We supply gangs who test rails on foot on 1520 mm gauge lines. We need a hand-pushed trolley that checks both rails with ultrasound in one pass, 60 a year.

1. One person walks between the rails and pushes at 4 km/h, hands 0.75 to 0.95 m above the rail. Each hand may push with 100 N or lean with 150 N.
2. Rails are R65, head 75 mm wide, at 1512 to 1536 mm gauge. It must pass 44 mm flangeways, check rails 20 mm and crossing decks 30 mm above the rail, and 4 mm steps at joints. Expect grit and light snow on the rail.
3. Each rail gets our six standard 2.5 MHz probes (two 70°, two 58°, one 45°, one 0°; foot 26 × 30 mm), kept over the head and wetted. Readings at least every 1 mm of travel.
4. It must never join the two rails electrically: track circuits stay live.
5. It carries 20 l of couplant, which lasts at least 90 minutes.
6. It runs 8 hours on a 12 V battery. Electronics to IP64; rain, -10 to +40 °C.
7. Left alone on a wet 40 per mille gradient in a 10 m/s wind, it stays put.
8. Ready for work without water: 50 kg at most. Four people lift it off the track with full tanks, 180 N at each handhold.
9. With the electronics off it fits a van bay of 1.0 × 2.1 × 0.7 m.
10. It shows a red flag, top at least 1.2 m above the rail.
11. Mechanical parts and assembly under €6,000 each, with tooling paid off in the first year.
12. We weld, machine, cut sheet and assemble electronics. Suppliers offer casting, moulding, forging, extrusion, printing, springs, circuit boards, plating and painting.

# The design

## What the track and the crew ask

The heaviest static case is full tanks with the operator leaning on the handle. I estimate 51 kg dry, so 71 kg with water: 697 N, or 174 N a wheel. The water lies behind the middle, which adds 14 N at each rear wheel. Leaning adds 300 N at the grips, 134 mm behind the rear axle. With a 580 mm wheelbase that puts another 185 N on each rear wheel, 373 N in all.

The other hard demands are electrical separation, a gauge that varies by 24 mm, and probes that must stay on the middle of the head throughout.

## Choices that set the layout

| Question | Chosen | Rejected, and why |
|---|---|---|
| Where to break the circuit | Two steel end frames, each allowed to touch its own rail, held in laminate bushes in a central deck | One welded frame on plastic wheels: steel skids and probe shoes would still join the rails. Plastic skids and shoes: grit wears them |
| How to aim the probes | Carriers that follow the gauge face | Probes fixed to the frame: even if set for the middle of the gauge range, hard over on 1536 mm they sit 20 mm off centre, and the 0° beam misses the 18 mm web |
| Handle | Telescopic, folding on a stay | Fixed: its corner is almost 0.9 m above the floor, over the van's 0.7 m |
| Parking brake | Set by a spring, released by cable | Set by cable: a broken cable leaves it off |
| Wheel | Turned plastic | Moulded: a tool at an assumed €15,000 adds €250 to each of the first 60 trolleys |

## A frame in three insulated pieces

Each end frame has two 30 × 2 mm cross tubes, a beam between them and a two-legged fork for each wheel. The tubes slide into bushes in the deck's sockets. The rear sockets measure 50 mm along the track, against 40 mm at the front, so the rear bushes float along the track and the weldments need not agree exactly on 580 mm.

The rear tube is worst loaded. The rail's centre is 447 mm outside the socket's mouth, and 470 mm when hard over on 1536 mm gauge, so 373 N gives 175 N·m. Over a section modulus of 1,155 mm³ that is 152 MPa, against 235 MPa yield. Shocks at joints and fatigue have still to be worked out.

Other paths between the rails need their own breaks. Laminate plates carry the multiplexers clear of the end beams. Each brake cable has a laminate insulator at its casing and a laminate plunger at its wire.

## Keeping six probes on a 75 mm head

Each carrier hangs from a pin along the track. Springs push its skid against the gauge face. It swings 3° inward and 7° outward; at 203 mm below the pin, 7° is 24.7 mm, against the 22.5 mm needed: 8 mm from 1520 to 1536 mm gauge, and 14.5 mm of flange play if load spreads the flanges to 1507 mm. The skid's ends bend inward so that they enter a 44 mm flangeway.

Three shoes hold two probes each. A shoe floats 12 mm down and 7 mm up and rolls 7° either way. Full outward swing takes 8.4 mm of the drop and a joint step up to 2.8 mm, so 10 mm would not do. Its spring gives 11.5 N at rest (0.40 N/mm × 28.7 mm). Ramps 5 mm high at both ends take the 4 mm joint steps.

A knob and an M8 × 1 screw centre the shoes by ±15 mm. Moving 50 N needs 8 N·mm before friction, about 40 N·mm with it: finger work. With the carrier upright, the slide block is 33 mm above the rail and the knobs 42 mm. The block stands 41 mm inward of the pin, so at 7° outward a square one would drop to 29.2 mm. Bevelled underneath, by 3 mm at its inner edge, it keeps 32 mm.

For transport a catch holds the carrier 35 mm up, which brings the skid 21 mm above the rail and the screw heads under it 17 mm.

## Making 20 litres last

Two tanks of 402 × 157 × 159 mm inside hold 10.0 l each. Every shoe has a 0.6 mm jet. From a half-full tank the head is about 0.36 m, so water leaves at 2.65 m/s; times 0.28 mm² and a discharge factor of 0.6, that is 27 ml a minute. Six shoes then empty the 18.4 l above the taps in 114 minutes. But the jet's bore is 1.5 mm long, which can raise the factor to 0.8: 36 ml a minute, and only 85 minutes. A 0.15 mm strainer at each tap protects the jets.

## Holding on a wet gradient

The slope pulls with 28 N and I allow 29 N for wind: 57 N. In each rear brake a 113 N spring works a 3:1 lever onto a 90 mm drum. At a wet friction of 0.25, the two hold 83 N at the rail in the weaker direction. A ratchet thumb lever lifts each brake and keeps it off.

## A handle that leans, slides and folds

The grips stand about 0.85 m above the rail. With 150 N on a grip, the horn just above its sleeve carries 58 N·m: 160 MPa in 18 × 2 mm tube. The 16 × 2 mm lower leg sees 44 N·m at the sleeve's end, 161 MPa. Both are S355, for a factor of two.

Four thumb screws free the sleeves. They slide down 265 mm while the stay lets the handle sink about 17°.

## Materials and processes at 60 a year

No piece needs a casting or injection mould. Parts are therefore designed as straight cuts, plain bends and simple machined shapes.

| Family | Material | Process | What it asks of the shape |
|---|---|---|---|
| End frames, deck, most of handle | S235 (deck plate DC01), powder-coated | Saw, laser, bend, weld | Tube ends notched with a hole saw |
| Horns, lower legs | S355 | Bend; saw | One bend radius |
| Wheels | PA6 | Turn, mill pockets | Bearing seats with room to swell |
| Carrier sheet parts | DC01, zinc-plated; swing frame S355 | Laser, bend | Channels and flat cheeks |
| Probe shoes | Stainless 304 | Mill | Made from flat bar |
| Insulating bushes, plungers | Phenolic laminate | Turn | Plain diameters |
| Tanks, boxes, unit case | Aluminium 5052 | Laser, bend; weld | Open channels that close each other |
| Tank necks; caps | Aluminium 6061 | Turn | Same alloy, so the thread keeps its play in frost |

## Bought parts, cables and hoses

Bearings (6001), probes, battery, connectors, taps, latches and display are bought. A 64-pole ring read at 16 counts a pole gives 1,024 counts over a 503 mm tread: one every 0.49 mm.

Four trunk cables run from the unit to the multiplexers. They pass outside the handle's legs, because crossbars close between them when it folds. So that no finger is caught there, the sleeves' bar sits 16 mm above the lower thumb screws and stops 25 mm from the low bar; level with the screws, it would stop at 9 mm. The sleeves' own ends still close onto the low bar; they need a stop 25 mm above it, which isn't in the model yet. No bar joins the legs' tops: the unit's stand would close to 25 mm from it, and to about 19 mm with the unit fully tilted. An eye bolted to each leg stops the sleeves instead, and the top bar stays 32 mm above the legs' tops. Each kind of lead has its own connector. Probe hoses hang in a slack loop that takes up swing, centring and float.

## Building and servicing it

Weld and coat the frames; build the wheels, the front ones with the scrapers on their axles, and lift them into the open-bottomed forks. Fit the brakes, the water distributors and the multiplexers, then the carriers as bench-built units. Boxes, battery and tanks follow, then the handle, the electronic unit, cables and hoses. Last comes calibration on a rail with known flaws.

Tanks lift off after two straps are unhooked and the hose is pulled off the tap. The unit's back plate comes out with both main boards on it.

## Check against the brief

| Need | Verdict |
|---|---|
| 1 Hands and handle loads | Met: 0.85 m; highest stress worked out in the handle is 161 MPa in S355, under static load. Fatigue where the horns are welded to the sleeves has yet to be calculated |
| 2 Gauge | Met by estimate. Load spreads the flanges by 6 mm with full tanks and 8 mm when the operator leans, so they are built 1502 mm apart: 1502 + 8 = 1510 mm. Built at 1506 mm they would reach 1514 mm and bind on 1512 mm gauge. The spread is to be measured, and again once the deck is lighter. The skids cover 1512 to 1536 mm, by estimate with 2 mm to spare at the wide end |
| 2 Obstacles | Flangeways and joint steps met: 41 mm skid depth in 44 mm, and 5 mm ramps. Check rails met: past the flangeway the carriers keep 32 mm, against 20 mm. Decks not yet shown: the bevelled slide block keeps 32 mm above the rail even at 7°, but the 2 mm to spare must also cover the frame's sag and the treads' taper and wear. If the full sum fails, the block needs a deeper bevel. The scrapers' inner lower corners are cut back and keep 32 mm too when lowered; whole, they would reach 16 mm past the flangeway on the widest gauge and strike the deck |
| 2 Grit and snow | To be tested; a rubber scraper runs ahead on each rail |
| 3 Probes and readings | Six a rail, met. Position is counted every 0.49 mm, but a reading from every crystal in each millimetre isn't shown. At 4 km/h 13 firings a rail share 0.9 ms, 69 µs each, and a 70° echo from the bottom of the head takes about 80 µs. The firing order, and more than the present two receivers, must be settled before the test. Wetting is to be tested |
| 4 Rails kept apart | Every metal path is broken; resistance to be tested, also through hoses full of winter couplant |
| 5 Couplant | 20 l met, brim-full; about 0.8 l a tank lies below the tap. The 90 minutes are in doubt, at 85 to 114 by calculation: smaller jets have to be chosen, then tested |
| 6 Eight hours | Met at room temperature by estimate: 17 W × 8 h = 136 Wh of 205 Wh. To be tested at -10 °C. The lithium battery may be charged only above 0 °C, with a charger made for it |
| 6 IP64, weather | Gaskets and sealing screws fitted; to be tested |
| 7 Parking | Missed: the ratchets hold the brakes off until the operator sets them, so a trolley let go before that can roll. Once set, they hold 83 N against 57 N. Levers held by the hands must replace the ratchets, so that letting go sets the brakes; they have still to be worked out, and the effort over a shift has to be tried. The plastic treads need a grip of 0.25 on wet rail with empty tanks at 50 kg, facing downhill, if only the rear wheels are braked. There 49 N, taken at 0.4 m above the rail, shifts 34 N off the rear wheels' 245 N, and lightening the rear for the lift takes 12 N more, which leaves 199 N. Wet polyamide on steel often gives under 0.2, so the front wheels need brakes too: on all four, 0.10 is enough, which is to be tested |
| 8 Mass | Missed: about 51 kg. The steel frame is the price of cheap welding. The lithium iron phosphate battery is dearer than a lead-acid one of 5.5 kg, but at about 2.5 kg it saves 3 kg. A lighter deck, still to be worked out, must save at least 1.2 kg, and as much again as the front brakes and other additions weigh. That makes 50 kg with nothing to spare, so it has to be weighed |
| 8 Lifting | Strength met at 180 N: 99 MPa in the rear tube, about 80 MPa in the grip's pin. The load itself is just missed: at 71 kg an equal share is 174 N, but the water lies 84 mm behind the middle and adds 14 N at each rear grip: about 188 N if the rest is balanced, and 186 N at 50 kg dry. The light battery sits in the front box, which leaves more of the rest on the rear. More weight must come off the rear until no grip, weighed with full tanks, takes over 180 N |
| 9 Van | Met: about 0.78 × 1.82 × 0.59 m with the unit, its stand and the flag off |
| 10 Flag | Met: 1.45 m |
| 11 Cost | Not costed, so open: it must be priced against €6,000 a trolley before release; turned wheels, stock tube and flat-cut sheet serve it |

One more weak spot is the carrier's swing frame. I estimate 260 MPa in its 3 mm S355 sheet when a skid takes a 200 N knock along the track. That needs a test.

The model that follows doesn't yet have the lighter deck, the lightened rear, the front brakes, the hand-held brake levers, the stop for the sleeves, the smaller jets or the added receivers, and every one of them holds up its release.

design.py (build123d, millimetres) builds the pieces and their assembly, and ends with product, the parts list, where each made piece names the folder of its shop programs. Its other words: bodies: what moves as one, the first standing still; joins: how the copies of a body hold; joints: a tree, each at 0 in the pose drawn; loops: pins that close a linkage; couples: gears, screws, belts and cables; followers: pushed along until they touch; rolls: how it runs on the floor; springs: their two ends; cables: drawn only; order: each copy with the way it comes from, and how far; show: about six seconds of the product at work; along: threaded on before the wire is fixed; carries: the load of its use; yearly: how many are made in a year; spec: the ratings, loads, sizes and flows of such a product; drives: what moves each axis; tools: tool points with their payload. Part 1 of 5:

FILE: design.py
"""Hand-pushed ultrasonic flaw detector trolley for both rails of a 1520 mm track.

x runs forward along the track, y across it, z up from the rim of the wheel flanges.
w is the distance outward from the track's middle, on either side.
"""
import math
from contextlib import contextmanager

from build123d import *


# Wheels
RAIL_Z = 20  # top of the rail
AXLE_X, AXLE_Z = 290, 100
WHEEL_W, WHEEL_WIDE, TREAD_WIDE = 826, 85, 75  # flange faces 1502 apart, for 1512 mm gauge and more: on the track the load spreads them to about 1507, and to 1510 when the operator leans
TREAD_D, TREAD_TAPER, FLANGE_D, RING_T = 160, 1.5, 200, 4
RIM_BORE, HUB_D, HUB_BORE, WEB_T = 144, 48, 22, 7
SPOKES, SPOKE_T, POCKET_R = 8, 4, 4.5
WEB_HOLE_D, WEB_HOLE_R = 22, 51
RING_SCREWS, RING_SCREW_R, CAP_SCREWS, CAP_SCREW_R, CAP_T = 6, 91, 3, 19, 3
BEARING_BORE, BEARING_D, BEARING_WIDE = 12, 28, 8  # ball bearing 6001-2RS
BEARING_GRIP, BEARING_ROOM = 0.1, 0.3  # the seats are tight, and deep enough for the polyamide to swell
OUTER_LEG_W, INNER_LEG_W, LEG_T, LEG_WIDE, LEG_BELOW = 842, 716, 2.5, 35, 30
AXLE_THREAD, AXLE_TIP, SPACER_D = 10, 18, 17

# End frames
TUBE_Z, TUBE_D, TUBE_WALL = 260, 30, 2
FRONT_TUBE_W, REAR_TUBE_W, DRAIN_HOLE_W = 336, 270, 625
GRIP_W, GRIP_EAR, TONGUE_T, TONGUE_BACK, GRIP_OFFSET = 893, 12, 12, 8, 4
FORK = (TONGUE_T + 0.4, TONGUE_BACK + 0.05)  # width, and its floor behind the pivot
GRIP_HEAD_D, GRIP_CORE_D, GRIP_COLLAR, GRIP_LONG = 24, 16, (22, 28), 152
GRIP_PIN_HOLE, GRIP_PIN_BORE, GRIP_PIN_LONG = 10, 6.2, TUBE_D + 0.2
BEAM_W, BEAM_WIDE, BEAM_HIGH = 720, 20, 30
BEAM_FACE, BEAM_UNDER = BEAM_W + BEAM_WIDE / 2, TUBE_Z - BEAM_HIGH / 2
STRINGER_W, GUSSET_T = 655, 3
RIVET_NUT_HOLE, RIVET_NUT_HEAD = 6, 1  # M4 blind rivet nuts in the end beam
CRUSH_SLEEVE_D = 9  # in the end beam, round the carrier's screws

# Deck
DECK_Z, DECK_D, DECK_WALL, DECK_HALF = 289, 18, 1.5, 602
DECK_TOP = DECK_Z + DECK_D / 2
RAIL_WS = (195, 460, 590)
SOCKET, SOCKET_WALL, BUSH_FLANGE = 40, 2, 4
FRONT_SOCKET, REAR_SOCKET = (332, 110), (270, 80)  # inner end and length
REAR_SOCKET_WIDE = 50  # the rear bush floats along the track, so that the two weldments need not agree on their 580 mm
REAR_TIE = (20, 3)  # under the rear sockets: it keeps the load from spreading the rear wheels
FRONT_BOLT_W, REAR_BOLT_W, BOLT_SLEEVE_D = 380, 310, 10
POST_WIDE, POST_HIGH, TIE_Z, TIE_HALF, TIE_T, TIE_BLEND = 25, 68, 224, 440, 4, 10
DECK_PLATE_X, DECK_PLATE_T, TIE_LUG_T, FLAG_SOCKET = (-160, 200), 1, 8, (30, 1.5, 72)
HOOP_W, HOOP_D, HOOP_R = 345, 14, 32
HOOP_PATH = [(0, -118, 0), (0, -96, 68), (0, 96, 68), (0, 118, 0)]
FLAG_X, FLAG_W, FLAG_Z, POLE_D, POLE_LONG, FLAG_HIGH, FLAG_TURN, CLOTH_T = 325, 420, 262, 26, 1210, 385, 35, 0.5
FLAG_CHEEK_ZS = (-17, 60)  # from the cross tube: two cheeks tie the flag's socket to the front socket and the deck rail
FLAG_BAND_Z, FLAG_BAND_D = 865, 2  # a rubber ring on the pole, for the furled flag

# Brakes, encoder and scrapers
DRUM_D, DRUM_WIDE = 90, 17
BRAKE_OFFSET, BRAKE_W, BARREL_Z, BARREL_D, BARREL_BORE, BARREL_LONG, BARREL_TOP = 26, 729, 165, 20, 15, 73, 5
INSULATOR_D, INSULATOR_LONG, INSULATOR_FLANGE = 10, 12, 3  # parts the cable's casing from the end frame, as the plunger does its wire, so that the cables don't join the rails
INSULATOR_Z = BARREL_Z + BARREL_LONG - BARREL_TOP
PLUNGER_D, PLUNGER_TOP, CABLE_STRETCH = 14.7, 197, 2.7
LEVER_REST, LEVER_SWING, LEVER_ARM, LEVER_LONG = 45, 90, 4, 40  # a ratchet holds the lever where it is put
BRAKE_LIFT = round(LEVER_ARM * math.radians(LEVER_SWING) - CABLE_STRETCH, 1)
BRAKE_SCREW_ZS = (172, 230)
# The spring's 113 N reach the drum through a 3:1 lever; wet (friction 0.25), the two brakes hold 83 N at the rail
BRAKE_PIVOT, BRAKE_ARM, BRAKE_NOSE_D, BRAKE_PAD = (12, 52), 36, 8, (14, 12, 3)  # the pivot from the axle; the pad lies on top of the drum
PLUNGER_Z, PLUNGER_NOTCH = 144, (BRAKE_NOSE_D + 0.2, -2.5)  # its foot; width and floor of the notch that takes the lever's nose
BRAKE_STUD_COLLAR, BRAKE_PLAY = 3.8, 0.2
SENSOR_R, STOP_R, ENCODER_RING, READER_LONG, READER_GAP = 34, 21, (78, 54, 3), 42, 1
READER_W = WHEEL_W - WHEEL_WIDE - CAP_T - ENCODER_RING[2] - READER_GAP
ENCODER_LEAD_D, CABLE_TIE_WS = 5, (255, 385)  # two ties hold the encoder's lead to the rear deck rail, so that its slack cannot sink to the track
CABLE_TIE, CABLE_TIE_HEAD = (4.8, 1.3), (8, 7.9, 5.6)  # cable tie 4.8 x 200: the strap's width and thickness; the head's length, width and height
SCRAPER_LEAN, SCRAPER_SWING, SCRAPER_T, SCRAPER_ARMS, FRICTION_T = 10, 92, 2, (122, 166), 2
FRICTION_GAP, COLLAR = 1.7, (23, 3)  # a collar on each spacer squeezes an arm and its rubber washer against the fork
JOURNAL = FRICTION_GAP + SCRAPER_T
SCRAPER_HALF = (OUTER_LEG_W - INNER_LEG_W) / 2 - FRICTION_GAP - SCRAPER_T / 2
SCRAPER_SLOPE = math.degrees(math.atan2(SCRAPER_ARMS[1] - SCRAPER_ARMS[0], 2 * SCRAPER_HALF))
ARM_SCREW_ZS, LOW_HEAD = (74, 104), (6, 0.8)  # two screws hold the bridge to each arm; their heads pass inside the fork
BLADE_SCREW_YS, BLADE_T, BLADE_CLAMP_T = (-44, 0, 44), 4, 1.5
BLADE_HALF, BLADE_REACH, BLADE_LIP, BLADE_SKEW = 60, 52, 10, 7  # lowered, the skewed edge lies on the rail's 1:20 cant and is bent back 1 mm
BLADE_CORNER = (19, -37)  # the inner lower corner is cut back to here, to pass over decks 30 mm above the rail

# Probe carriers: y outward and z up from the swing pin
SWING_W, SWING_Z, PIN_D, PIN_PLAY, SHEET = 739, 213, 6, 0.3, 2
SWING = (-3, 7)  # inward and outward: the skid follows the gauge face from 1505 to 1536 mm gauge
BRACKET_Y, BRACKET_HALF, BRACKET_TOP, BRACKET_SCREW = BEAM_FACE - SWING_W, 55, 65, (34, 45)
CAP_STRIP, CAP_STRIP_SINK, CAP_STRIP_SCREWS = (128, 34, 8), 0.5, [(-38, -21), (0, -21), (38, -21)]
LATCH_HALF, LATCH_Y, LATCH_SWING, HOOK_RAMP = 52.6, 15, 10, 55  # the hooks' ramps are steep enough to give way when dry
TONGUE_WIDE, TONGUE_SCREW, TONGUE_KNEE_Z, TONGUE_TIP = 26, (7.5, -12), -22, (47, -42)
CAM_ZS, CAM_RAMP, CAM_PLAY, CHEEK_Y = (-66, -71), 46, 0.3, 20  # a hump on each cheek of the bracket swings the carrier upright while its skid sinks past the rail's top
GUIDE_HALF, GUIDE_Y, GUIDE_T, GUIDE_WEB_Z, SPRING_Z, SWING_SPRING_X = 58.4, -27, 3, -20, 21, 30  # the swing frame is a deep channel, for a knock of 200 N along the track
CARRIAGE_HALF, CARRIAGE_Y, CARRIAGE_FOOT, CARRIAGE_HOLE_Z, FOOT_Z = GUIDE_HALF + 0.4 + SHEET, -11, (55, -191), -105, -199
ROD_Z, LIFT = -48, 35
SLIDE_Z, SLIDE_X, SLIDE_BLOCK, SLIDE_BEVEL, SLIDE_SCREW_PITCH = -140, 32, (100, 30, 40), 3, 26
CENTRING, LEAD_D, LEAD_PITCH, GUIDE_ROD_D, GUIDE_STUD = 15, 8, 1, 12, 18.5
GUIDE_BUSH_D, GUIDE_BUSH_NOSE, GUIDE_ROD_BORE = 18, 21, 12.2  # a long acetal bush keeps the guide rod from wedging; its nose is the inward stop
BAR_Y, BAR_T, BAR_HALF, BAR_ZS = 21, 8, 130, (-168, -133)
HOLDER_XS, HOLDER_WIDE, HOLDER_GAP, HOLDER_TOP = (-117, 0, 117), 20, 55, -110
HOLDER_CLEAR, HOLDER_SCREW, HOLDER_LAP, FINGER_WIDE = 10, (5, 54), 7, 14  # heights over the sole; nothing rigid comes nearer to the rail than the first
HOLDER_Y = BAR_Y + BAR_T + SHEET + HOLDER_GAP / 2  # over the middle of the rail head
SHOE, SHOE_BOSS, SHOE_R, EAR_Z, TRUNNION_Z, FLOAT, ROLL = (110, 46, 10), (14, 52.6, 39), 6, 20, 28, (-12, 7), 7
SEAT_D, SEAT_DEEP, TRUNNION_HOLE, SHOE_CHAMFER = 8.5, 5, 6.03, 1.5
SKI = (12, 5)  # length and rise of the ramp at each end of the sole, for steps of 4 mm at rail joints
PROBE_X, PROBE, PROBE_R, PROBE_KEY_R, PROBE_PLAY = 20.5, (26, 30, 36), 3.5, 9, 0.2
PROBE_BODY, PROBE_TRAVEL = 33, 1  # a probe slides this far out of the sole, until its wider body lands on the shoe
LEAF_T, LEAF_WIDE, LEAF_FORK, LEAF_SCREW_Y, LEAF_FREE = 0.2, 28, 11, 9, 15  # a leaf on the boss, bent so many degrees further than it sits, presses each probe on the rail with 4 N
SHOE_PROBES = [("Probe 70", "Probe 70"), ("Probe 0", "Probe 45"), ("Probe 58", "Probe 58")]  # by beam angle, 14 crystals to a rail; each looks away from its shoe's boss
WATER_X, WATER_GROOVE = 38.5, (6, 32, 1)  # the groove lies in the flat of the sole: the rail shuts it, so that it fills and wets the probes' whole width
JET_D = 0.6  # in each outlet of the manifold: about 27 ml a minute to each shoe, whatever its hose draws
GAUGE_Y = 760 - SWING_W  # the rail's gauge face, 1520 mm gauge
SKID_FLAT, SKID_WIDE, SKID_T, SKID_CHAMFER = 105, 24, 8, 3
SKID_RAMP, SKID_BACK, SKID_NOSE_R = 26, 41, 3.5  # each end leads in by 34 mm, more than the 32 mm that swing and flange play throw it under load, and passes a 44 mm flangeway
SKID_SCREWS, SKID_BRACKET_SCREW, LARGE_WASHER = [(x, 8) for x in (-95, 0, 95)], (33, -170), (15, 5.3, 1.2)
MANIFOLD_X, MANIFOLD_W, MANIFOLD, MANIFOLD_SCREW_X, OUTLET_YS, INLET_Y, PORT_THREAD = -102, 710, (36, 60, 18), 12, (0, 11, 22), -20, 6.3

# Connector plates, and the multiplexers behind them
PLATE_X, PLATE, PLATE_FOOT, PLATE_SOCKET_Z, PLATE_SOCKET_X, PLATE_TOP_SCREW = 164, (74, 49, 3), -14, 227, 16, (27, 28)
MUX_DEEP, MUX_ZS, MUX_WALL, MUX_FRONT_WALL, MUX_ROOF, MUX_R = 74, (-24, 16.5), 4, 10, 3, 9  # open beneath, where a lid carries the board; the wires have 15 mm over its mated plugs
MUX_INLET, MUX_PORT_D, MUX_LID_T = (3, -32), 20, 3  # the trunk's socket, and room for the leads' sockets
MUX_GASKET = (1, 0.8)  # free and squeezed
MUX_SCREWS = [(s * x, y) for x, y in ((32, -8), (32, 12.5), (6, 12.5)) for s in (-1, 1)]
MUX_LID_SCREWS = [(s * x, z) for x, z in ((33, -70), (26.5, -5)) for s in (-1, 1)]
MUX_BOARD, MUX_BOARD_R, MUX_BOARD_HOLE, MUX_BOARD_UP = (62, 56), 8, (25, 22), 4
MUX_BOARD_Z = (MUX_WALL - MUX_DEEP - MUX_FRONT_WALL) / 2

# Tanks
TANK_X, TANK_W, TANK, TANK_T = -84, 525, (405, 160, 162), 1.5  # 10 l each
NECK_HOLE, NECK_BORE, NECK_THREAD, NECK_COLLAR, NECK_HIGH = 92, 84, 95, (108, 9), 18
CAP_BOSS, CAP_GROOVE_ZS = (24, 1.5), (7, 9)
CAP_D, CAP_HIGH, CAP_SEAL_T, SEAL_SQUEEZE, BAIL_Z, BAIL_LONG, BAIL_T, SHOULDER = 106, 14, 2, 0.3, 5, 92, 3, 6
TANK_STOP = (12, 14)  # a tab at each end keeps the tank from sliding
TAP_Z, DRAIN_Y, BOSS_HOLE, BOSS_OUT, TAP_SEAL_T = 15, 67, 14, 6, 1
STRAP_X, STRAP_WIDE, STRAP_T, RING_ZS = 175, 25, 1, (330, 393)
RING_WIRE, RING_DROP, RING_TILT = 3, 19, 20

# Tool boxes
BOX_X, BOX_W, BOX, BOX_T, BOX_SKIRT = 218, 380, (163, 388, 178.5), 1.5, 18
LID_LAP, LID_SEAL, LID_SEAL_BAND = 4, (3, 2), 7  # the lid's skirt laps over the walls
LID, LID_Z = (BOX[0] + 2 * LID_LAP, BOX[1] + 2 * LID_LAP), BOX[2] + LID_SEAL[1] + BOX_T - BOX_SKIRT
BOX_BOLT_X, LID_SWING, LATCH_OPEN = 47, 103, 130
BOX_BOLT_YS = (RAIL_WS[0] - BOX_W, RAIL_WS[1] - BOX_W)
CATCH_Y, CATCH_Z, HINGE_Y, GROMMET_Z = 148, 166, 130, 133
LATCH_REACH, LATCH_HOLES, CATCH_HOLE, HINGE_HOLE = 13.2, (-6.5, -17), (6, 4.25), (7.5, 13)
BATTERY, BATTERY_Y, BATTERY_BOLT_X, BATTERY_ROD, KNURLED_NUT = (76, 181, 167), -65, 44, 190, (20, 5)  # 12.8 V 16 Ah, the size of a 17 Ah lead-acid block
SWITCH_BOX_Y, SWITCH_BOX_SCREW_X, SWITCH_BOX, SWITCH_BOX_PORT = 130, 40, (64, 56, 42), (15, 22)
SUPPLY_LEAD_D = 5
NEST = (80, 150, 20)
HAND_PROBE_D, HAND_PROBE_PLACES = 22.4, [(x, y) for x in (-20, 20) for y in (-45, 0, 45)]

# Handle: u along the legs from their pivot, n square to them, forward and up
PIVOT_Z, HANDLE_ANGLE, LEG_Y, LEG_D, LEG_LONG, LEG_END = 315, 45, 105, 16, 482, 10
LOW_BAR_U, SLEEVE_US, SLEEVE_D, THUMB_US, EYE_D = 45, (318, 460), 22, (335, 448), 21
SLEEVE_BAR_U = THUMB_US[0] + 16  # folded, it stops 25 mm from the low bar, so that no finger is caught
LEG_BORE, THUMB_BOSS_D = LEG_D + 0.4, 10.1
SLEEVE_BORE, SLEEVE_N = 18, 0.9  # drilled as a pair after welding, with room for 1.8 mm of error in the legs' spacing; the thumb screws draw each sleeve's back onto its leg
STOP_EYE_U = SLEEVE_US[1] + 11
HORN_D, HORN_CORNER_U, HORN_LONG, HORN_R, HORN_SWEEP, HORN_DROOP, TOP_BAR_U = 18, 823, 260, 36, 45, 7, 790
HORN_Y = LEG_Y + (SLEEVE_D + HORN_D) / 2
HAND_GRIP, LEVER_AT, THUMB_SCREW = (24, 145), 92, 16
STAY_X, STAY_Y, STAY_PIN, RUNGS, LUG_T = -180, 95, (427, -31), (174, 270), 3
FOLD = SLEEVE_US[0] - LOW_BAR_U - LEG_D / 2
TRUNK_Y = HORN_Y + 22  # the trunks pass over the legs and down outside the horns: between the legs the bars shut as the handle folds

# Electronic unit: x across, y up its face, z from the face to the back
UNIT, UNIT_T, UNIT_R, UNIT_ANGLE, UNIT_SEAM = (290, 205, 96), 2, 4, 52, 20
PANEL_T, PANEL_LIP, POST_D, WINDOW_T = 6, 2, 8, 2
GASKET_T, GASKET_GAP = 1.5, 1.2  # under the front panel, free and squeezed
BACK_SEAL, BACK_SEAL_BAND = (3, 2), 13  # sponge, free and squeezed: too soft to bow the back plate, which is screwed down onto the posts
CASE_ZS = (PANEL_T + GASKET_GAP, UNIT[2] - UNIT_T - BACK_SEAL[1])
POST_IN = UNIT_T + POST_D / 2
POSTS = [(x, y) for x in (POST_IN - UNIT[0] / 2, 0, UNIT[0] / 2 - POST_IN) for y in (POST_IN, UNIT[1] / 2, UNIT[1] - POST_IN) if (x, y) != (0, UNIT[1] / 2)]
SCREEN, SCREEN_AT, KEY_TAIL_AT = (155, 95), (8, 132), (-100, 30)
TILT_AT, TILT, TILT_WIDE, TILT_KNOB_Z, TILT_SCREW_Z, TILT_CAP_T, PEG_D, PEG_HOLE, PEG_LONG, PEG_TRAVEL = (-85, 70), 30, 40, 46, 84.5, 16, 6, 6.03, 22, 6
TILT_VEE, TILT_VEE_R = 60, 8.5  # the clamp's seats wedge on the top bar, with twice the grip of round ones
YOKE_T, YOKE_Y, YOKE_Z, YOKE_WIDE, YOKE_KNOB_Y, YOKE_SCREW_X = 4, -7.5, 44, 44, 36, 11
YOKE_PADS, CASE_BOSS = (120, 15), (14, 16)  # the unit is squeezed onto four rubber pads, and its thumb screws go into blind bosses
TRUNK_SOCKETS = [(-42, 102), (-12, 102), (48, 102), (78, 102)]
SUPPLY_AT, ENCODER_AT, PHONES_AT = (-40, 68), (40, 50), (62, 76)
# Each kind of lead has a socket that takes no other's plug: thread, flange, length behind the flange and before it, mouth
TRUNK_SOCKET, SUPPLY_SOCKET, ENCODER_SOCKET, PHONE_JACK = (14, 17, 16, 12, 11), (12, 15, 16, 10, 9), (8, 11, 14, 10, 5.5), (8, 11, 16, 6, 3.6)
LEAD_SOCKET = (16, 19, 16, 10, 13)  # on the connector plates: M16 to IEC 61076-2-106, which bears 250 V with 7 poles
TRUNK_PLUG, LEAD_PLUG, SUPPLY_PLUG, ENCODER_PLUG = (18, 15, 11, 54), (18.5, 14, 8, 42), (17, 12, 8, 42), (11, 9, 6.5, 34)  # diameters of ring, boot and tip; length from the panel
RING_THREAD, RING_NOSE, FERRULE_LONG = 4.5, 6, 8
BNCS = [(-55, 182), (0, 182), (55, 182), (0, 150), (52, 150)]
SWITCH_AT, LAMP_AT, FUSE_AT, PORT_AT, AERIAL_AT, CLIP_AT = (-28, 150), (-56, 150), (104, 56), (88, 166), (75, 48), (160, 64)
CLIP, CLIP_BASE, CLIP_SCREW_Y, CLIP_CHEEK_Y = (26, 54, 19), 2.5, 20, 16.5
CLIP_FINGER_YS, CLIP_FINGER_T, CLIP_GRIP, CLIP_WRAP = (3, 12), 1.5, 0.6, 112  # the fingers are this much tighter than the probe, and reach past its middle
GUARD_HALF, GUARD_YS, GUARD_WIDE, GUARD_T, GUARD_BAR_Y, GUARD_BAR, GUARD_BAR_SCREW_X = 108, (94, 236), 14, 3, 128, 10, 90
GUARD_FOOT_Y, GUARD_FOOT_PITCH = 112, 10  # a block under each end of the handle takes its second screw
BOARD, BOARD_R, BOARD_Y, BOARD_HOLES, BOARD_T, SPACERS = (160, 100), 3, 100, (72, 42), 1.6, (45, 22)

PLUG_HIGH, POWER_PLUG_HIGH = 8, 17.6  # mated, over the board: JST PH; Micro-Fit 3.0 and JST VH. The headers' places follow
MUX_PLUGS = {"trunk": (0, 21), "long lead": (-15, 8), "short lead": (18, 8)}
PULSER_PLUGS = {"supply": (-60, -43), "fuse": (-49, -43), "switch": (-38, -43), "lamp": (-60, 44), "link": (0, -44), "trunk 1": (-54, 15), "trunk 2": (-28, 15), "trunk 3": (28, 15), "trunk 4": (54, 15),
                "BNC 1": (-32, 43), "BNC 2": (-12, 43), "BNC 3": (32, 43), "BNC 4": (12, 43), "BNC 5": (58, 44)}
PROCESSOR_PLUGS = {"link": (0, -44), "encoder": (32, -40), "phones": (56, -40), "keypad": (-48, -38), "USB": (56, 42), "GPS": (32, 42), "display": (-4, 42)}

# Drag screw of the centring knob
SET_SCREW_NYLON_D = 5  # thread, major diameter
SET_SCREW_NYLON_L = 12  # length with the tip
SET_SCREW_NYLON_PITCH = 0.8  # thread pitch, coarse
SET_SCREW_NYLON_KEY = 2.5  # hexagon socket, across flats
SET_SCREW_NYLON_SOCKET = 3  # socket depth
SET_SCREW_NYLON_TIP = 2.4  # tip diameter
SET_SCREW_NYLON_OUT = 1.2  # how far the tip stands out
SET_SCREW_NYLON_IN = 1.1  # how deep the tip sits in the screw

NUTS = {3: (5.5, 2.4, 4), 4: (7, 3.2, 5), 5: (8, 4.7, 6.2), 6: (10, 5.2, 7), 8: (13, 6.8, 9.2), 10: (16, 8.4, 11.4)}  # across flats, height, height with a nylon insert

# Coil springs: wire, outside, active coils, free length, fitted length
BRAKE_SPRING = (2, 14, 10, 47, INSULATOR_Z - INSULATOR_FLANGE - PLUNGER_TOP)
SWING_SPRING = (1.2, 9, 5, 21, BRACKET_Y - GUIDE_Y - GUIDE_T)
LATCH_SPRING = (0.8, 8, 14, 44, LATCH_Y - GUIDE_Y - GUIDE_T - 2 * NUTS[5][1])
PROBE_SPRING = (0.8, 8, 24, 71, SWING_Z + HOLDER_TOP - SHEET - NUTS[5][1] - RAIL_Z - SHOE_BOSS[2] + SEAT_DEEP)

X, Y, Z, CUT = Vector(1, 0, 0), Vector(0, 1, 0), Vector(0, 0, 1), Mode.SUBTRACT
BOTH = (-1, 1)


def polar(r, degrees):
    return r * math.cos(math.radians(degrees)), r * math.sin(math.radians(degrees))


def circle_of(r, count, start=0):
    return [polar(r, start + 360 * k / count) for k in range(count)]


U, N = Vector(polar(-1, HANDLE_ANGLE)[0], 0, polar(1, HANDLE_ANGLE)[1]), Vector(polar(1, HANDLE_ANGLE)[1], 0, polar(1, HANDLE_ANGLE)[0])


def on_handle(u, y=0, n=0):
    return Vector(AXLE_X, y, PIVOT_Z) + U * u + N * n


def horn_way(side):
    level, drop = polar(1, HORN_DROOP)
    return Vector(-polar(level, HORN_SWEEP)[0], side * polar(level, HORN_SWEEP)[1], -drop)


HORN_BEND = U.get_angle(horn_way(1))
HORN_PATH = [(0, 0, 0), (0, 0, HORN_CORNER_U - SLEEVE_US[0]), (polar(HORN_LONG, HORN_BEND)[1], 0, HORN_CORNER_U - SLEEVE_US[0] + polar(HORN_LONG, HORN_BEND)[0])]
STAY_SPAN = on_handle(STAY_PIN[0], 0, STAY_PIN[1]) - Vector(STAY_X, 0, PIVOT_Z)


# ---------------------------------------------------------------- sketches and features


def outline(*corners):
    """A sketch through corners (u, v), or (u, v, radius) where rounded."""
    face = Face(Wire.make_polygon([c[:2] for c in corners]))
    for u, v, radius in (c for c in corners if len(c) == 3):
        face = face.fillet_2d(radius, [face.vertices().sort_by_distance((u, v, 0))[0]])
    return face


def rectangle(u0, u1, v0, v1, radius=0):
    return outline(*[(u, v, radius) if radius else (u, v) for u, v in ((u0, v0), (u1, v0), (u1, v1), (u0, v1))])


def centred(wide, high, radius=0, at=(0, 0)):
    return rectangle(at[0] - wide / 2, at[0] + wide / 2, at[1] - high / 2, at[1] + high / 2, radius)


def slot(a, b, wide):
    a, b = Vector(*a), Vector(*b)
    along = (b - a).normalized() * (wide / 2)
    across = Z.cross(along)
    return Face(Wire([Edge.make_line(a - across, b - across), Edge.make_three_point_arc(b - across, b + along, b + across),
                      Edge.make_line(b + across, a + across), Edge.make_three_point_arc(a + across, a - along, a - across)]))


def strip(start, heading, thick, *moves):
    """The section of a bent strip, along its middle: a number is a straight, (degrees to the left, inside radius) a bend."""
    here, way, sides = Vector(*start), Vector(*polar(1, heading)), ([], [])
    ends = [Edge.make_line(here - Z.cross(way) * (thick / 2), here + Z.cross(way) * (thick / 2))]
    for move in moves:
        left = Z.cross(way)
        if isinstance(move, tuple):
            angle, radius = move
            centre = here + left * math.copysign(radius + thick / 2, angle)
            for sign, edges in zip(BOTH, sides):
                arm = here + left * (sign * thick / 2) - centre
                edges.append(Edge.make_three_point_arc(*(centre + arm.rotate(Axis.Z, angle * k / 2) for k in range(3))))
            here, way = centre + (here - centre).rotate(Axis.Z, angle), way.rotate(Axis.Z, angle)
        else:
            for sign, edges in zip(BOTH, sides):
                edges.append(Edge.make_line(here + left * (sign * thick / 2), here + left * (sign * thick / 2) + way * move))
            here += way * move
    ends.append(Edge.make_line(here - Z.cross(way) * (thick / 2), here + Z.cross(way) * (thick / 2)))
    return Face(Wire(ends + sides[0] + sides[1]))


def folded(thick, radius, *points):
    """The section of a strip whose middle runs through points, with one inside radius at every bend."""
    legs = [Vector(*b) - Vector(*a) for a, b in zip(points, points[1:])]
    turns = [math.degrees(math.atan2(a.cross(b).Z, a.dot(b))) for a, b in zip(legs, legs[1:])]
    taken = [0, *((radius + thick / 2) * math.tan(math.radians(abs(t)) / 2) for t in turns), 0]
    moves = [legs[0].length - taken[1]]
    for k, turn in enumerate(turns, 1):
        moves += [(turn, radius), legs[k].length - taken[k] - taken[k + 1]]
    return strip(points[0], math.degrees(math.atan2(legs[0].Y, legs[0].X)), thick, *moves)


def channel(half, base, tip, thick, radius, centre=0):
    """A U section: half its outside width, the outer face of its base, and where its legs end."""
    middle, leg = base + math.copysign(thick / 2, tip - base), half - thick / 2
    return folded(thick, radius, (centre - leg, tip), (centre - leg, middle), (centre + leg, middle), (centre + leg, tip))


def extruded(sketch, plane, start, end, mode=Mode.ADD):
    """Extrudes a sketch on "XY", "XZ" or "YZ" from start to end along the third axis."""
    way = {"XY": Z, "XZ": Y, "YZ": X}[plane]
    extrude((getattr(Plane, plane) * sketch).moved(Location(way * start)), end - start, dir=way, mode=mode)


def revolved(*profile, mode=Mode.ADD):
    """Revolves a profile of (radius, z) about z."""
    revolve(Plane.XZ * outline(*profile), Axis.Z, mode=mode)


def rounds(d, long, way, *starts, mode=Mode.ADD):
    with Locations(*[Plane(origin=s, z_dir=way) for s in starts]):
        Cylinder(d / 2, long, align=(Align.CENTER, Align.CENTER, Align.MIN), mode=mode)


def holes(d, deep, way, *mouths, sink=0):
    rounds(d, deep, way, *mouths, mode=CUT)
    if sink:
        with Locations(*[Plane(origin=m, z_dir=way) for m in mouths]):
            Cone(sink / 2, d / 2, (sink - d) / 2, align=(Align.CENTER, Align.CENTER, Align.MIN), mode=CUT)


def ring(outside, bore, start, end, mode=Mode.ADD):
    revolved((bore / 2, start), (outside / 2, start), (outside / 2, end), (bore / 2, end), mode=mode)


def hexagon(flats, start, end):
    extruded(outline(*circle_of(flats / math.sqrt(3), 6)), "XY", start, end)


def box_tube(wide, high, wall, plane, start, end):
    extruded(centred(wide, high, 1.5 * wall), plane, start, end)
    extruded(centred(wide - 2 * wall, high - 2 * wall, 0.5 * wall), plane, start, end, CUT)


def swept(points, radius, d, bore=0):
    """A tube or wire through points, bent at one radius."""
    with BuildLine() as path:
        FilletPolyline(*points, radius=radius)
    with BuildSketch(Plane(origin=points[0], z_dir=Vector(*points[1]) - Vector(*points[0]))) as section:
        Circle(d / 2)
        if bore:
            Circle(bore / 2, mode=CUT)
    sweep(section.sketch, path.wire())


def plain_tube(d, wall, long):
    with BuildPart() as tube:
        ring(d, d - 2 * wall, 0, long)
    return tube.part


def coped_tube(d, wall, span, mate):
    """A tube along z, notched at both ends for two tubes along x whose middles are span apart."""
    back = math.ceil(math.sqrt(mate**2 - d**2) / 2 + 0.5) if mate > d else d // 4
    with BuildPart() as tube:
        ring(d, d - 2 * wall, back - span / 2, span / 2 - back)
        holes(mate, 2 * d, X, *[(-d, 0, s * span / 2) for s in BOTH])
    return tube.part


def coil(wire, outside, coils, free, fitted):
    return plain_tube(outside, wire, fitted)


# ---------------------------------------------------------------- end frames


def cross_tube(inner_w, bolt_w):
    with BuildPart() as tube:
        rounds(TUBE_D, GRIP_W - inner_w + GRIP_EAR, Y, (0, inner_w - GRIP_W, 0))
        holes(TUBE_D - 2 * TUBE_WALL, GRIP_W, -Y, (0, GRIP_EAR, 0))
        extruded(rectangle(-GRIP_W, GRIP_EAR, -TUBE_D / 2 - 1, TUBE_D / 2 + 1, GRIP_EAR - 1), "YZ", -TUBE_D, TUBE_D, Mode.INTERSECT)
        extruded(rectangle(-FORK[0] / 2, FORK[0] / 2, -FORK[1], TUBE_D), "XY", -TUBE_D, TUBE_D, CUT)  # fork for the carrying grip
        for d, w in ((GRIP_PIN_HOLE, GRIP_W), (8.5, DRAIN_HOLE_W), (BOLT_SLEEVE_D + 0.2, bolt_w)):
            holes(d, 2 * TUBE_D, X, (-TUBE_D, w - GRIP_W, 0))
    return tube.part


def make_front_tube():
    return cross_tube(FRONT_TUBE_W, FRONT_BOLT_W)


def make_rear_tube():
    return cross_tube(REAR_TUBE_W, REAR_BOLT_W)


BEAM_NUTS = [*[((s * PLATE_X + k * PLATE_TOP_SCREW[0], BEAM_WIDE / 2, PLATE_SOCKET_Z + PLATE_TOP_SCREW[1] - TUBE_Z), Y) for s in BOTH for k in BOTH],
             *[((MANIFOLD_X + s * MANIFOLD_SCREW_X, 0, -BEAM_HIGH / 2), -Z) for s in BOTH], *[((x, SWING_W + y - BEAM_W, BEAM_HIGH / 2), Z) for x, y in CAP_STRIP_SCREWS]]


def make_end_beam():
    face = BEAM_WIDE / 2
    with BuildPart() as beam:
        box_tube(BEAM_WIDE, BEAM_HIGH, TUBE_WALL, "YZ", 6 - AXLE_X, AXLE_X - 6)
        holes(TUBE_D, 2 * BEAM_WIDE, Y, *[(s * AXLE_X, -BEAM_WIDE, 0) for s in BOTH])
        for d, s in ((5.5, 1), (CRUSH_SLEEVE_D + 0.2, -1)):
            holes(d, TUBE_WALL, -s * Y, *[(k * BRACKET_SCREW[0], s * face, SWING_Z + BRACKET_SCREW[1] - TUBE_Z) for k in BOTH])
        for mouth, out in BEAM_NUTS:
            holes(RIVET_NUT_HOLE, TUBE_WALL, -out, mouth)
    return beam.part


def make_crush_sleeve():
    return bush(CRUSH_SLEEVE_D, 5.3, BEAM_WIDE - TUBE_WALL)


def make_stringer():
    return coped_tube(DECK_D, DECK_WALL, 2 * AXLE_X, TUBE_D)


def make_gusset():
    with BuildPart() as gusset:
        extruded(outline((20, -32, 3), (20, 32, 3), (-20, 32, 3), (-75, 7, 3), (-75, -7, 3), (-20, -32, 3)), "XY", -GUSSET_T, 0)
    return gusset.part


def fork_leg(top, flange_top):
    """A tapered channel with its web's back on y = 0 and a slot for the axle at z = 0."""
    with BuildPart() as leg:
        extruded(channel(LEG_WIDE / 2, 0, 26, LEG_T, LEG_T), "XY", -LEG_BELOW, flange_top)
        extruded(outline((0, -LEG_BELOW), (15, -LEG_BELOW, 5), (26, top - 20), (26, flange_top, 2), (2 * LEG_T + 1, flange_top), (2 * LEG_T + 1, top), (0, top)) if flange_top > top
                 else outline((0, -LEG_BELOW), (15, -LEG_BELOW, 5), (26, top - 20), (26, top), (0, top)), "YZ", -LEG_WIDE, LEG_WIDE, Mode.INTERSECT)
        extruded(slot((0, 0), (0, -2 * LEG_BELOW), AXLE_THREAD + 0.2), "XZ", 0, LEG_T, CUT)
    return leg.part


def make_outer_leg():
    with BuildPart() as leg:
        add(fork_leg(TUBE_Z - AXLE_Z - 11, TUBE_Z - AXLE_Z + 3))
        holes(TUBE_D, LEG_T, Y, (0, 0, TUBE_Z - AXLE_Z))
    return leg.part


def make_inner_leg():
    top = BEAM_UNDER - GUSSET_T - AXLE_Z
    with BuildPart() as leg:
        add(fork_leg(top, top))
        holes(5, LEG_T, Y, (0, 0, STOP_R))
        holes(12.2, LEG_T, Y, (0, 0, SENSOR_R))  # for the encoder's reader
        holes(5.3, LEG_T, Y, *[(0, 0, z - AXLE_Z) for z in BRAKE_SCREW_ZS])
    return leg.part


def make_grip_core():
    head, core, (collar_top, collar_foot) = GRIP_HEAD_D / 2, GRIP_CORE_D / 2, GRIP_COLLAR
    with BuildPart() as grip:
        revolved((0, TONGUE_BACK), (head, TONGUE_BACK), (head, -collar_top), (head + 1.5, -collar_top - 1.5), (head + 1.5, -collar_foot), (core, -collar_foot),
                 (core, 1 - GRIP_LONG), (core - 1, -GRIP_LONG), (0, -GRIP_LONG))
        for s in BOTH:
            extruded(rectangle(s * TONGUE_T / 2, s * GRIP_HEAD_D, 1 - collar_top, TONGUE_BACK), "XZ", -GRIP_HEAD_D, GRIP_HEAD_D, CUT)
        heel = -GRIP_OFFSET - TONGUE_BACK
        extruded(outline((heel, 0), (heel, TONGUE_BACK, TONGUE_BACK - 0.01), (-GRIP_OFFSET, TONGUE_BACK), (-GRIP_OFFSET, head), (heel - 2, head), (heel - 2, 0)), "YZ", -head, head, CUT)
        holes(GRIP_PIN_HOLE, GRIP_HEAD_D, X, (-head, -GRIP_OFFSET, 0))
    return grip.part


def make_grip_pin():
    return bush(GRIP_PIN_HOLE - 0.1, GRIP_PIN_BORE, GRIP_PIN_LONG)


# ---------------------------------------------------------------- wheels, brakes, scrapers


def wheel_pocket():
    """The room between two spokes, about the x axis."""
    half, apex = 180 / SPOKES, SPOKE_T / 2 / math.sin(math.pi / SPOKES)
    wedge = outline((apex, 0), *[(apex + polar(RIM_BORE, s * half)[0], polar(RIM_BORE, s * half)[1]) for s in BOTH])
    room = (wedge & Face(Wire.make_circle(RIM_BORE / 2), [Wire.make_circle(HUB_D / 2)])).faces()[0]
    return room.fillet_2d(POCKET_R, [v for v in room.vertices() if abs(v.Y) > 1])


def make_wheel():
    outer, root, seat, flange, back = TREAD_D / 2 - TREAD_TAPER, TREAD_D / 2 + TREAD_TAPER, (BEARING_D - BEARING_GRIP) / 2, FLANGE_D / 2, TREAD_WIDE + RING_T
    deep = BEARING_WIDE + BEARING_ROOM
    with BuildPart() as wheel:
        revolved((seat + 0.5, 0), (outer - 1, 0), (outer, 1), (root, TREAD_WIDE - 3), (root, back), (flange, back), (flange, WHEEL_WIDE - 2), (flange - 2, WHEEL_WIDE),
                 (seat + 0.5, WHEEL_WIDE), (seat, WHEEL_WIDE - 0.5), (seat, WHEEL_WIDE - deep), (HUB_BORE / 2, WHEEL_WIDE - deep), (HUB_BORE / 2, deep), (seat, deep), (seat, 0.5))
        for k in range(SPOKES):
            for start, end in ((0, (WHEEL_WIDE - WEB_T) / 2), ((WHEEL_WIDE + WEB_T) / 2, WHEEL_WIDE)):
                extruded(wheel_pocket().rotate(Axis.Z, 360 * k / SPOKES), "XY", start, end, CUT)
        holes(WEB_HOLE_D, WHEEL_WIDE, Z, *circle_of(WEB_HOLE_R, SPOKES))
        holes(4, 13, Z, *circle_of(CAP_SCREW_R, CAP_SCREWS))
        holes(4, 13, -Z, *[(*p, WHEEL_WIDE) for p in circle_of(CAP_SCREW_R, CAP_SCREWS)])
        holes(4.5, WHEEL_WIDE - back, -Z, *[(*p, WHEEL_WIDE) for p in circle_of(RING_SCREW_R, RING_SCREWS)], sink=9)
    return wheel.part


def make_flange_ring():
    with BuildPart() as wear:
        ring(FLANGE_D - 2, TREAD_D + 2 * TREAD_TAPER + 0.6, 0, RING_T)
        holes(4, RING_T, Z, *circle_of(RING_SCREW_R, RING_SCREWS))
    return wear.part


def make_hub_cap():
    with BuildPart() as cap:
        ring(HUB_D + 1, HUB_BORE, 0, CAP_T)
        holes(4.5, CAP_T, Z, *circle_of(CAP_SCREW_R, CAP_SCREWS))
    return cap.part


AXLE_ENDS = (WHEEL_W - OUTER_LEG_W - LEG_T - AXLE_TIP, WHEEL_W - INNER_LEG_W + LEG_T + AXLE_TIP)
AXLE_SHOULDERS = (WHEEL_W - OUTER_LEG_W + 1, WHEEL_W - INNER_LEG_W - 1)


def make_axle():
    (a, b), (c, d), tip, seat = AXLE_ENDS, AXLE_SHOULDERS, AXLE_THREAD / 2, BEARING_BORE / 2 - 0.005
    with BuildPart() as axle:
        revolved((0, a), (tip - 1, a), (tip, a + 1), (tip, c), (seat - 0.5, c), (seat, c + 0.5), (seat, d - 0.5), (seat - 0.5, d), (tip, d), (tip, b - 1), (tip - 1, b), (0, b))
    return axle.part


def bush(outside, bore, long, flange=0, flange_t=0):
    """A turned sleeve from z = 0 to long, with its flange below z = 0."""
    r, b = outside / 2, bore / 2
    foot = [(b, 0.3 - flange_t), (b + 0.3, -flange_t), (flange / 2, -flange_t), (flange / 2, 0), (r, 0)] if flange else [(b, 0.3), (b + 0.3, 0), (r - 0.3, 0), (r, 0.3)]
    with BuildPart() as sleeve:
        revolved(*foot, (r, long - 0.3), (r - 0.3, long), (b + 0.3, long), (b, long - 0.3))
    return sleeve.part


def make_distance_sleeve():
    return bush(SPACER_D, BEARING_BORE + 0.1, WHEEL_WIDE - 2 * BEARING_WIDE)


def make_outer_spacer():
    return bush(SPACER_D, BEARING_BORE + 0.1, OUTER_LEG_W - WHEEL_W - JOURNAL - COLLAR[1], *COLLAR)


def make_inner_spacer():
    return bush(SPACER_D, BEARING_BORE + 0.1, WHEEL_W - WHEEL_WIDE - INNER_LEG_W - JOURNAL - COLLAR[1], *COLLAR)


def make_journal():
    return bush(SPACER_D, BEARING_BORE + 0.1, JOURNAL)


def make_brake_drum():
    r = DRUM_D / 2
    with BuildPart() as drum:
        revolved((HUB_BORE / 2, 0), (r, 0), (r, DRUM_WIDE - 0.5), (r - 0.5, DRUM_WIDE), (r - 3, DRUM_WIDE), (r - 3, CAP_T), (HUB_BORE / 2, CAP_T))
        holes(4.5, CAP_T, Z, *circle_of(CAP_SCREW_R, CAP_SCREWS))
    return drum.part


def make_brake_barrel():
    r, b, neck, under = BARREL_D / 2, BARREL_BORE / 2, INSULATOR_D / 2, BARREL_LONG - BARREL_TOP
    with BuildPart() as barrel:
        revolved((b + 0.5, 0), (r, 0), (r, BARREL_LONG - 1), (r - 1, BARREL_LONG), (neck, BARREL_LONG), (neck, under), (b, under), (b, 0.5))
    return barrel.part


def make_cable_insulator():
    return bush(INSULATOR_D - 0.1, 5, INSULATOR_LONG, PLUNGER_D, INSULATOR_FLANGE)  # tapped M5


def make_brake_plate():
    x, z = BRAKE_PIVOT[0], AXLE_Z + BRAKE_PIVOT[1] - BARREL_Z
    back, top = -BRAKE_OFFSET - 7, BARREL_LONG + 1
    with BuildPart() as plate:
        extruded(outline((back, -3, 3), (0, z - 9, 5), (x + 9, z - 9, 5), (x + 9, z + 9, 5), (10, z + 30, 10), (10, top, 3), (back, top, 3)), "XY", 0, LUG_T)
        holes(5.3, LUG_T, Z, *[(0, height - BARREL_Z) for height in BRAKE_SCREW_ZS])
        holes(PIN_D + 0.2, LUG_T, Z, (x, z))
    return plate.part


def make_brake_stud():
    r, groove = PIN_D / 2 - 0.04, BRAKE_STUD_COLLAR + BRAKE_PAD[1] + 2 * BRAKE_PLAY
    with BuildPart() as stud:  # plug-welded from the back of the plate; the groove takes a DIN 6799 5 clip
        revolved((0, -2), (PIN_D / 2 - 0.3, -2), (PIN_D / 2, -1.7), (PIN_D / 2, 0), (5.5, 0), (5.5, BRAKE_STUD_COLLAR), (r, BRAKE_STUD_COLLAR), (r, groove), (2.5, groove),
                 (2.5, groove + 0.75), (r, groove + 0.75), (r, groove + 2.5), (r - 0.5, groove + 3), (0, groove + 3))
    return stud.part


def make_brake_lever():
    (x, z), (long, wide, thick) = BRAKE_PIVOT, BRAKE_PAD
    nose, lip, seat = x - BRAKE_ARM, long / 2 + 0.2, DRUM_D / 2 + thick
    with BuildPart() as lever:  # about the axle; two lips take the pad's drag
        extruded(outline((nose, z - 3), (nose + 8, z - 3, 3), (-lip - 6, seat - 1.2, 3), (-lip, seat - 1.2), (-lip, seat), (lip, seat), (lip, seat - 1.2), (x, z - 7, 3), (x + 7, z - 7, 5),
                         (x + 7, z + 7, 6), (nose + 18, z + 7, 10), (nose + 8, z + 3, 3), (nose, z + 3)), "XZ", -wide / 2, wide / 2)
        rounds(BRAKE_NOSE_D, wide, Y, (nose, -wide / 2, z))
        holes(PIN_D, wide, Y, (x, -wide / 2, z))
    return lever.part


def make_brake_pad():
    with BuildPart() as pad:
        extruded(centred(*BRAKE_PAD[:2], 0.5), "XY", 0, BRAKE_PAD[2])
    return pad.part


NOTCH_TOP = AXLE_Z + BRAKE_PIVOT[1] + BRAKE_NOSE_D / 2 - PLUNGER_Z


def make_brake_plunger():
    r, top, (wide, floor) = PLUNGER_D / 2, PLUNGER_TOP - PLUNGER_Z, PLUNGER_NOTCH
    with BuildPart() as plunger:
        revolved((0, 0), (r - 1.5, 0), (r, 1.5), (r, top - 0.5), (r - 0.5, top), (2.1, top), (2.1, top - 14), (0, top - 14))  # the cable's nipple is bonded into the hole
        extruded(rectangle(floor, PLUNGER_D, NOTCH_TOP - wide, NOTCH_TOP), "XZ", -PLUNGER_D, PLUNGER_D, CUT)
    return plunger.part


def scraper_arm(eye):
    with BuildPart() as arm:
        extruded(rectangle(-10, 10, 0, ARM_SCREW_ZS[1] + 8, 2), "XZ", -SCRAPER_T / 2, SCRAPER_T / 2)
        rounds(eye, SCRAPER_T, Y, (0, -SCRAPER_T / 2, 0))
        holes(SPACER_D + 0.3, SCRAPER_T, Y, (0, -SCRAPER_T / 2, 0))
        holes(3.2, SCRAPER_T, Y, *[(0, -SCRAPER_T / 2, z) for z in ARM_SCREW_ZS])
    return arm.part


def make_inner_scraper_arm():
    with BuildPart() as arm:
        add(scraper_arm(2 * STOP_R + 15))
        with BuildSketch(mode=Mode.PRIVATE) as travel:  # the stop screw runs in this slot
            SlotArc(Edge.make_three_point_arc(*[polar(STOP_R, 90 + SCRAPER_LEAN + SCRAPER_SWING * k / 2) for k in range(3)]), 5.3)
        extruded(travel.sketch.faces()[0], "XZ", -SCRAPER_T, SCRAPER_T, CUT)
    return arm.part


def make_outer_scraper_arm():
    return scraper_arm(28)


BLADE_SEAT = Plane((0, 0, sum(SCRAPER_ARMS) / 2), X, (0, -polar(1, SCRAPER_SLOPE)[1], polar(1, SCRAPER_SLOPE)[0])).offset(SCRAPER_T / 2)


def make_scraper_bridge():
    leg, foot, middle = SCRAPER_HALF - SCRAPER_T, ARM_SCREW_ZS[0] - 8, sum(SCRAPER_ARMS) / 2
    rise = leg * math.tan(math.radians(SCRAPER_SLOPE))
    with BuildPart() as bridge:
        extruded(folded(SCRAPER_T, SCRAPER_T, (-leg, foot), (-leg, middle - rise), (leg, middle + rise), (leg, foot)), "YZ", -10, 10)
        holes(4.5, SCRAPER_T, -BLADE_SEAT.z_dir, *[BLADE_SEAT.from_local_coords((0, y)) for y in BLADE_SCREW_YS])
        holes(3.2, 2 * SCRAPER_HALF, Y, *[(0, -SCRAPER_HALF, z) for z in ARM_SCREW_ZS])
    return bridge.part

def blade(reach, thick):
    skew, (x, y) = math.tan(math.radians(BLADE_SKEW)), BLADE_CORNER
    with BuildPart() as plate:
        extruded(outline((-10, -BLADE_HALF, 2), (x, -BLADE_HALF, 2), (x, y, 2), (reach - skew * y, y, 2), (reach - skew * BLADE_HALF, BLADE_HALF, 2), (-10, BLADE_HALF, 2)), "XY", 0, thick)
        holes(4.5, thick, Z, *[(0, y) for y in BLADE_SCREW_YS])
    return plate.part


def make_scraper_blade():
    return blade(BLADE_REACH, BLADE_T)


def make_blade_clamp():
    return blade(BLADE_REACH - BLADE_LIP, BLADE_CLAMP_T)


def make_friction_washer():
    return plain_tube(25, 3.9, FRICTION_T)


# ---------------------------------------------------------------- deck


def make_deck_rail():
    return plain_tube(DECK_D, DECK_WALL, 2 * DECK_HALF)


def make_side_rail():
    return coped_tube(DECK_D, DECK_WALL, 2 * AXLE_X, DECK_D)


def make_box_rail():
    with BuildPart() as rail:
        add(make_side_rail())
        holes(5.5, 2 * DECK_D, Y, *[(0, -DECK_D, BOX_X + s * BOX_BOLT_X) for s in BOTH])
    return rail.part


def make_stay_rail():
    return coped_tube(DECK_D, DECK_WALL, 2 * RAIL_WS[0], DECK_D)


def make_deck_plate():
    with BuildPart() as plate:
        extruded(rectangle(*DECK_PLATE_X, DECK_D / 2 - RAIL_WS[0], RAIL_WS[0] - DECK_D / 2, 5), "XY", -DECK_PLATE_T / 2, DECK_PLATE_T / 2)
        holes(12, 2, Z, *[(x, y, -1) for x in (-100, 20, 140) for y in (-120, 0, 120)])  # drains
    return plate.part


def socket_tube(start, long, bolt_w, wide):
    with BuildPart() as tube:
        box_tube(wide, SOCKET, SOCKET_WALL, "XY", 0, long)
        holes(BOLT_SLEEVE_D + 0.2, wide, X, (-wide / 2, 0, bolt_w - start))
    return tube.part


def make_front_socket():
    return socket_tube(*FRONT_SOCKET, FRONT_BOLT_W, SOCKET)


def make_rear_socket():
    return socket_tube(*REAR_SOCKET, REAR_BOLT_W, REAR_SOCKET_WIDE)


def insulating_bush(start, long, bolt_w):
    with BuildPart() as sleeve:
        add(bush(SOCKET - 2 * SOCKET_WALL - 0.3, TUBE_D + 0.2, long - 4, SOCKET - 1, BUSH_FLANGE))
        holes(BOLT_SLEEVE_D + 0.2, SOCKET, X, (-SOCKET / 2, 0, start + long - bolt_w))
    return sleeve.part


def make_front_bush():
    return insulating_bush(*FRONT_SOCKET, FRONT_BOLT_W)


def make_rear_bush():
    return insulating_bush(*REAR_SOCKET, REAR_BOLT_W)


def make_bolt_sleeve():
    return bush(BOLT_SLEEVE_D, 6.2, SOCKET, 14, 2)


def make_rear_bolt_sleeve():
    return bush(BOLT_SLEEVE_D, 6.2, REAR_SOCKET_WIDE, 14, 2)


def make_rear_tie():
    with BuildPart() as tie:
        extruded(centred(REAR_TIE[0], 2 * sum(REAR_SOCKET) - 10), "XY", -REAR_TIE[1], 0)
    return tie.part


def make_post():
    with BuildPart() as post:
        box_tube(SOCKET, POST_WIDE, SOCKET_WALL, "XY", -POST_HIGH, 0)
    return post.part


def make_centre_tube():
    return plain_tube(TUBE_D, DECK_WALL, 2 * (FRONT_SOCKET[0] - POST_WIDE))


def make_tie_bar():
    with BuildPart() as bar:
        extruded(centred(2 * TIE_HALF, 20, 2), "XY", 0, TIE_T)
        holes(6.6, TIE_T, Z, *[(s * FRONT_BOLT_W, 0) for s in BOTH])
    return bar.part


def make_tie_lug():
    with BuildPart() as lug:
        top = TUBE_Z - SOCKET / 2 - TIE_Z
        extruded(outline((-25, top), (-15, -10, 3), (15, -10, 3), (25, top)), "XY", -TIE_LUG_T, 0)
        holes(6, TIE_LUG_T, -Z, (0, 0))
    return lug.part


def make_tie_strut():
    half, bar = POST_WIDE / 2, TIE_Z - TUBE_Z
    side = [(half + TIE_BLEND + 2, bar - 10), (half + TIE_BLEND + 2, bar + 10), (half, bar + 10, TIE_BLEND), (half, 8, 3)]
    with BuildPart() as strut:
        extruded(outline(*side, *[(-c[0], *c[1:]) for c in side[::-1]]), "YZ", TUBE_D / 2, SOCKET / 2)
    return strut.part


def make_pivot_lug():
    with BuildPart() as lug:
        foot = DECK_Z - PIVOT_Z
        extruded(outline((-12, foot + 2), (12, foot + 2), (12, 12, 11), (-12, 12, 11)), "XY", -LUG_T / 2, LUG_T / 2)
        holes(DECK_D, LUG_T, Z, (0, foot, -LUG_T / 2))
        holes(6.2, LUG_T, Z, (0, 0, -LUG_T / 2))
    return lug.part


def make_guard_hoop():
    with BuildPart() as hoop:
        swept(HOOP_PATH, HOOP_R, HOOP_D, HOOP_D - 2 * DECK_WALL)
    return hoop.part


RING_OUT = TANK[1] / 2 + STRAP_T + RING_WIRE / 2 + 0.1  # from the tank's middle to the ring in a strap's end
HOOK_OUT = TANK_W + RING_OUT + polar(RING_DROP, RING_TILT)[1] - RAIL_WS[2]
HOOK_Z = RING_ZS[0] - polar(RING_DROP, RING_TILT)[0] + RING_WIRE / 2


def make_strap_hook():
    under, back = HOOK_Z - DECK_Z, TANK_W + TANK[1] / 2 - RAIL_WS[2] + 0.5
    with BuildPart() as hook:
        extruded(outline((4, -8), (HOOK_OUT - 1.6, -8, 8), (HOOK_OUT - 1.6, under), (HOOK_OUT + 1.6, under), (HOOK_OUT + 1.6, under - 2), (HOOK_OUT + 4.5, under - 2),
                         (HOOK_OUT + 4.5, under + 4, 3), (back, under + 4, 3), (back, 8), (4, 8)), "XY", -LUG_T / 2, LUG_T / 2)
        holes(DECK_D, LUG_T, Z, (0, 0, -LUG_T / 2))
    return hook.part


def make_tank_stop():
    wide, high = TANK_STOP
    with BuildPart() as stop:
        extruded(outline((-wide / 2, 0), (wide / 2, 0), (wide / 2, high, 3), (-wide / 2, high, 3)), "XZ", -LUG_T / 2, LUG_T / 2)
    return stop.part


def make_flag_socket():
    return plain_tube(*FLAG_SOCKET)


def make_flag_socket_floor():
    return plain_tube(FLAG_SOCKET[0], 12, SHEET)


def make_flag_cheek():
    (foot, top), face, front, rail = FLAG_CHEEK_ZS, SOCKET / 2, FLAG_X - AXLE_X + 3, DECK_Z - TUBE_Z
    with BuildPart() as cheek:
        extruded(outline((face, foot), (face + 5, foot), (front, FLAG_Z - TUBE_Z, 5), (front, top, 2), (front - 8, top, 2), (13, rail + 8), (7, rail + 4), (7, face), (face, face)), "XZ", -LUG_T / 2, LUG_T / 2)
        holes(DECK_D, LUG_T, Y, (0, -LUG_T / 2, rail))
    return cheek.part


def make_flag_band():
    with BuildPart() as band:
        Torus((POLE_D + FLAG_BAND_D) / 2 - 0.2, FLAG_BAND_D / 2)
    return band.part


def make_flag_pole():
    with BuildPart() as pole:
        Cylinder(POLE_D / 2, POLE_LONG, align=(Align.CENTER, Align.CENTER, Align.MIN))
    return pole.part


def make_flag():
    r = POLE_D / 2
    with BuildPart() as flag:
        extruded(strip((-46, r + CLOTH_T / 2), 0, CLOTH_T, 46, (-180, r), 3, (180, 2.5), 27, (-180, 2.5), 118), "XY", 0, FLAG_HIGH)
        extruded(outline((-100, -1), (22, -1), (22, 50), (-92, 128), (-34, 215), (-10, FLAG_HIGH), (-100, FLAG_HIGH)), "XZ", -30, -22, CUT)
        extruded(outline((0, 0), (22, 50), (40, 50), (40, 0)), "XZ", -30, -16, CUT)
        extruded(outline((-60, 0), (-30, 0), (-45, 100), (-12, FLAG_HIGH), (-60, FLAG_HIGH)), "XZ", 0, 20, CUT)
    return flag.part
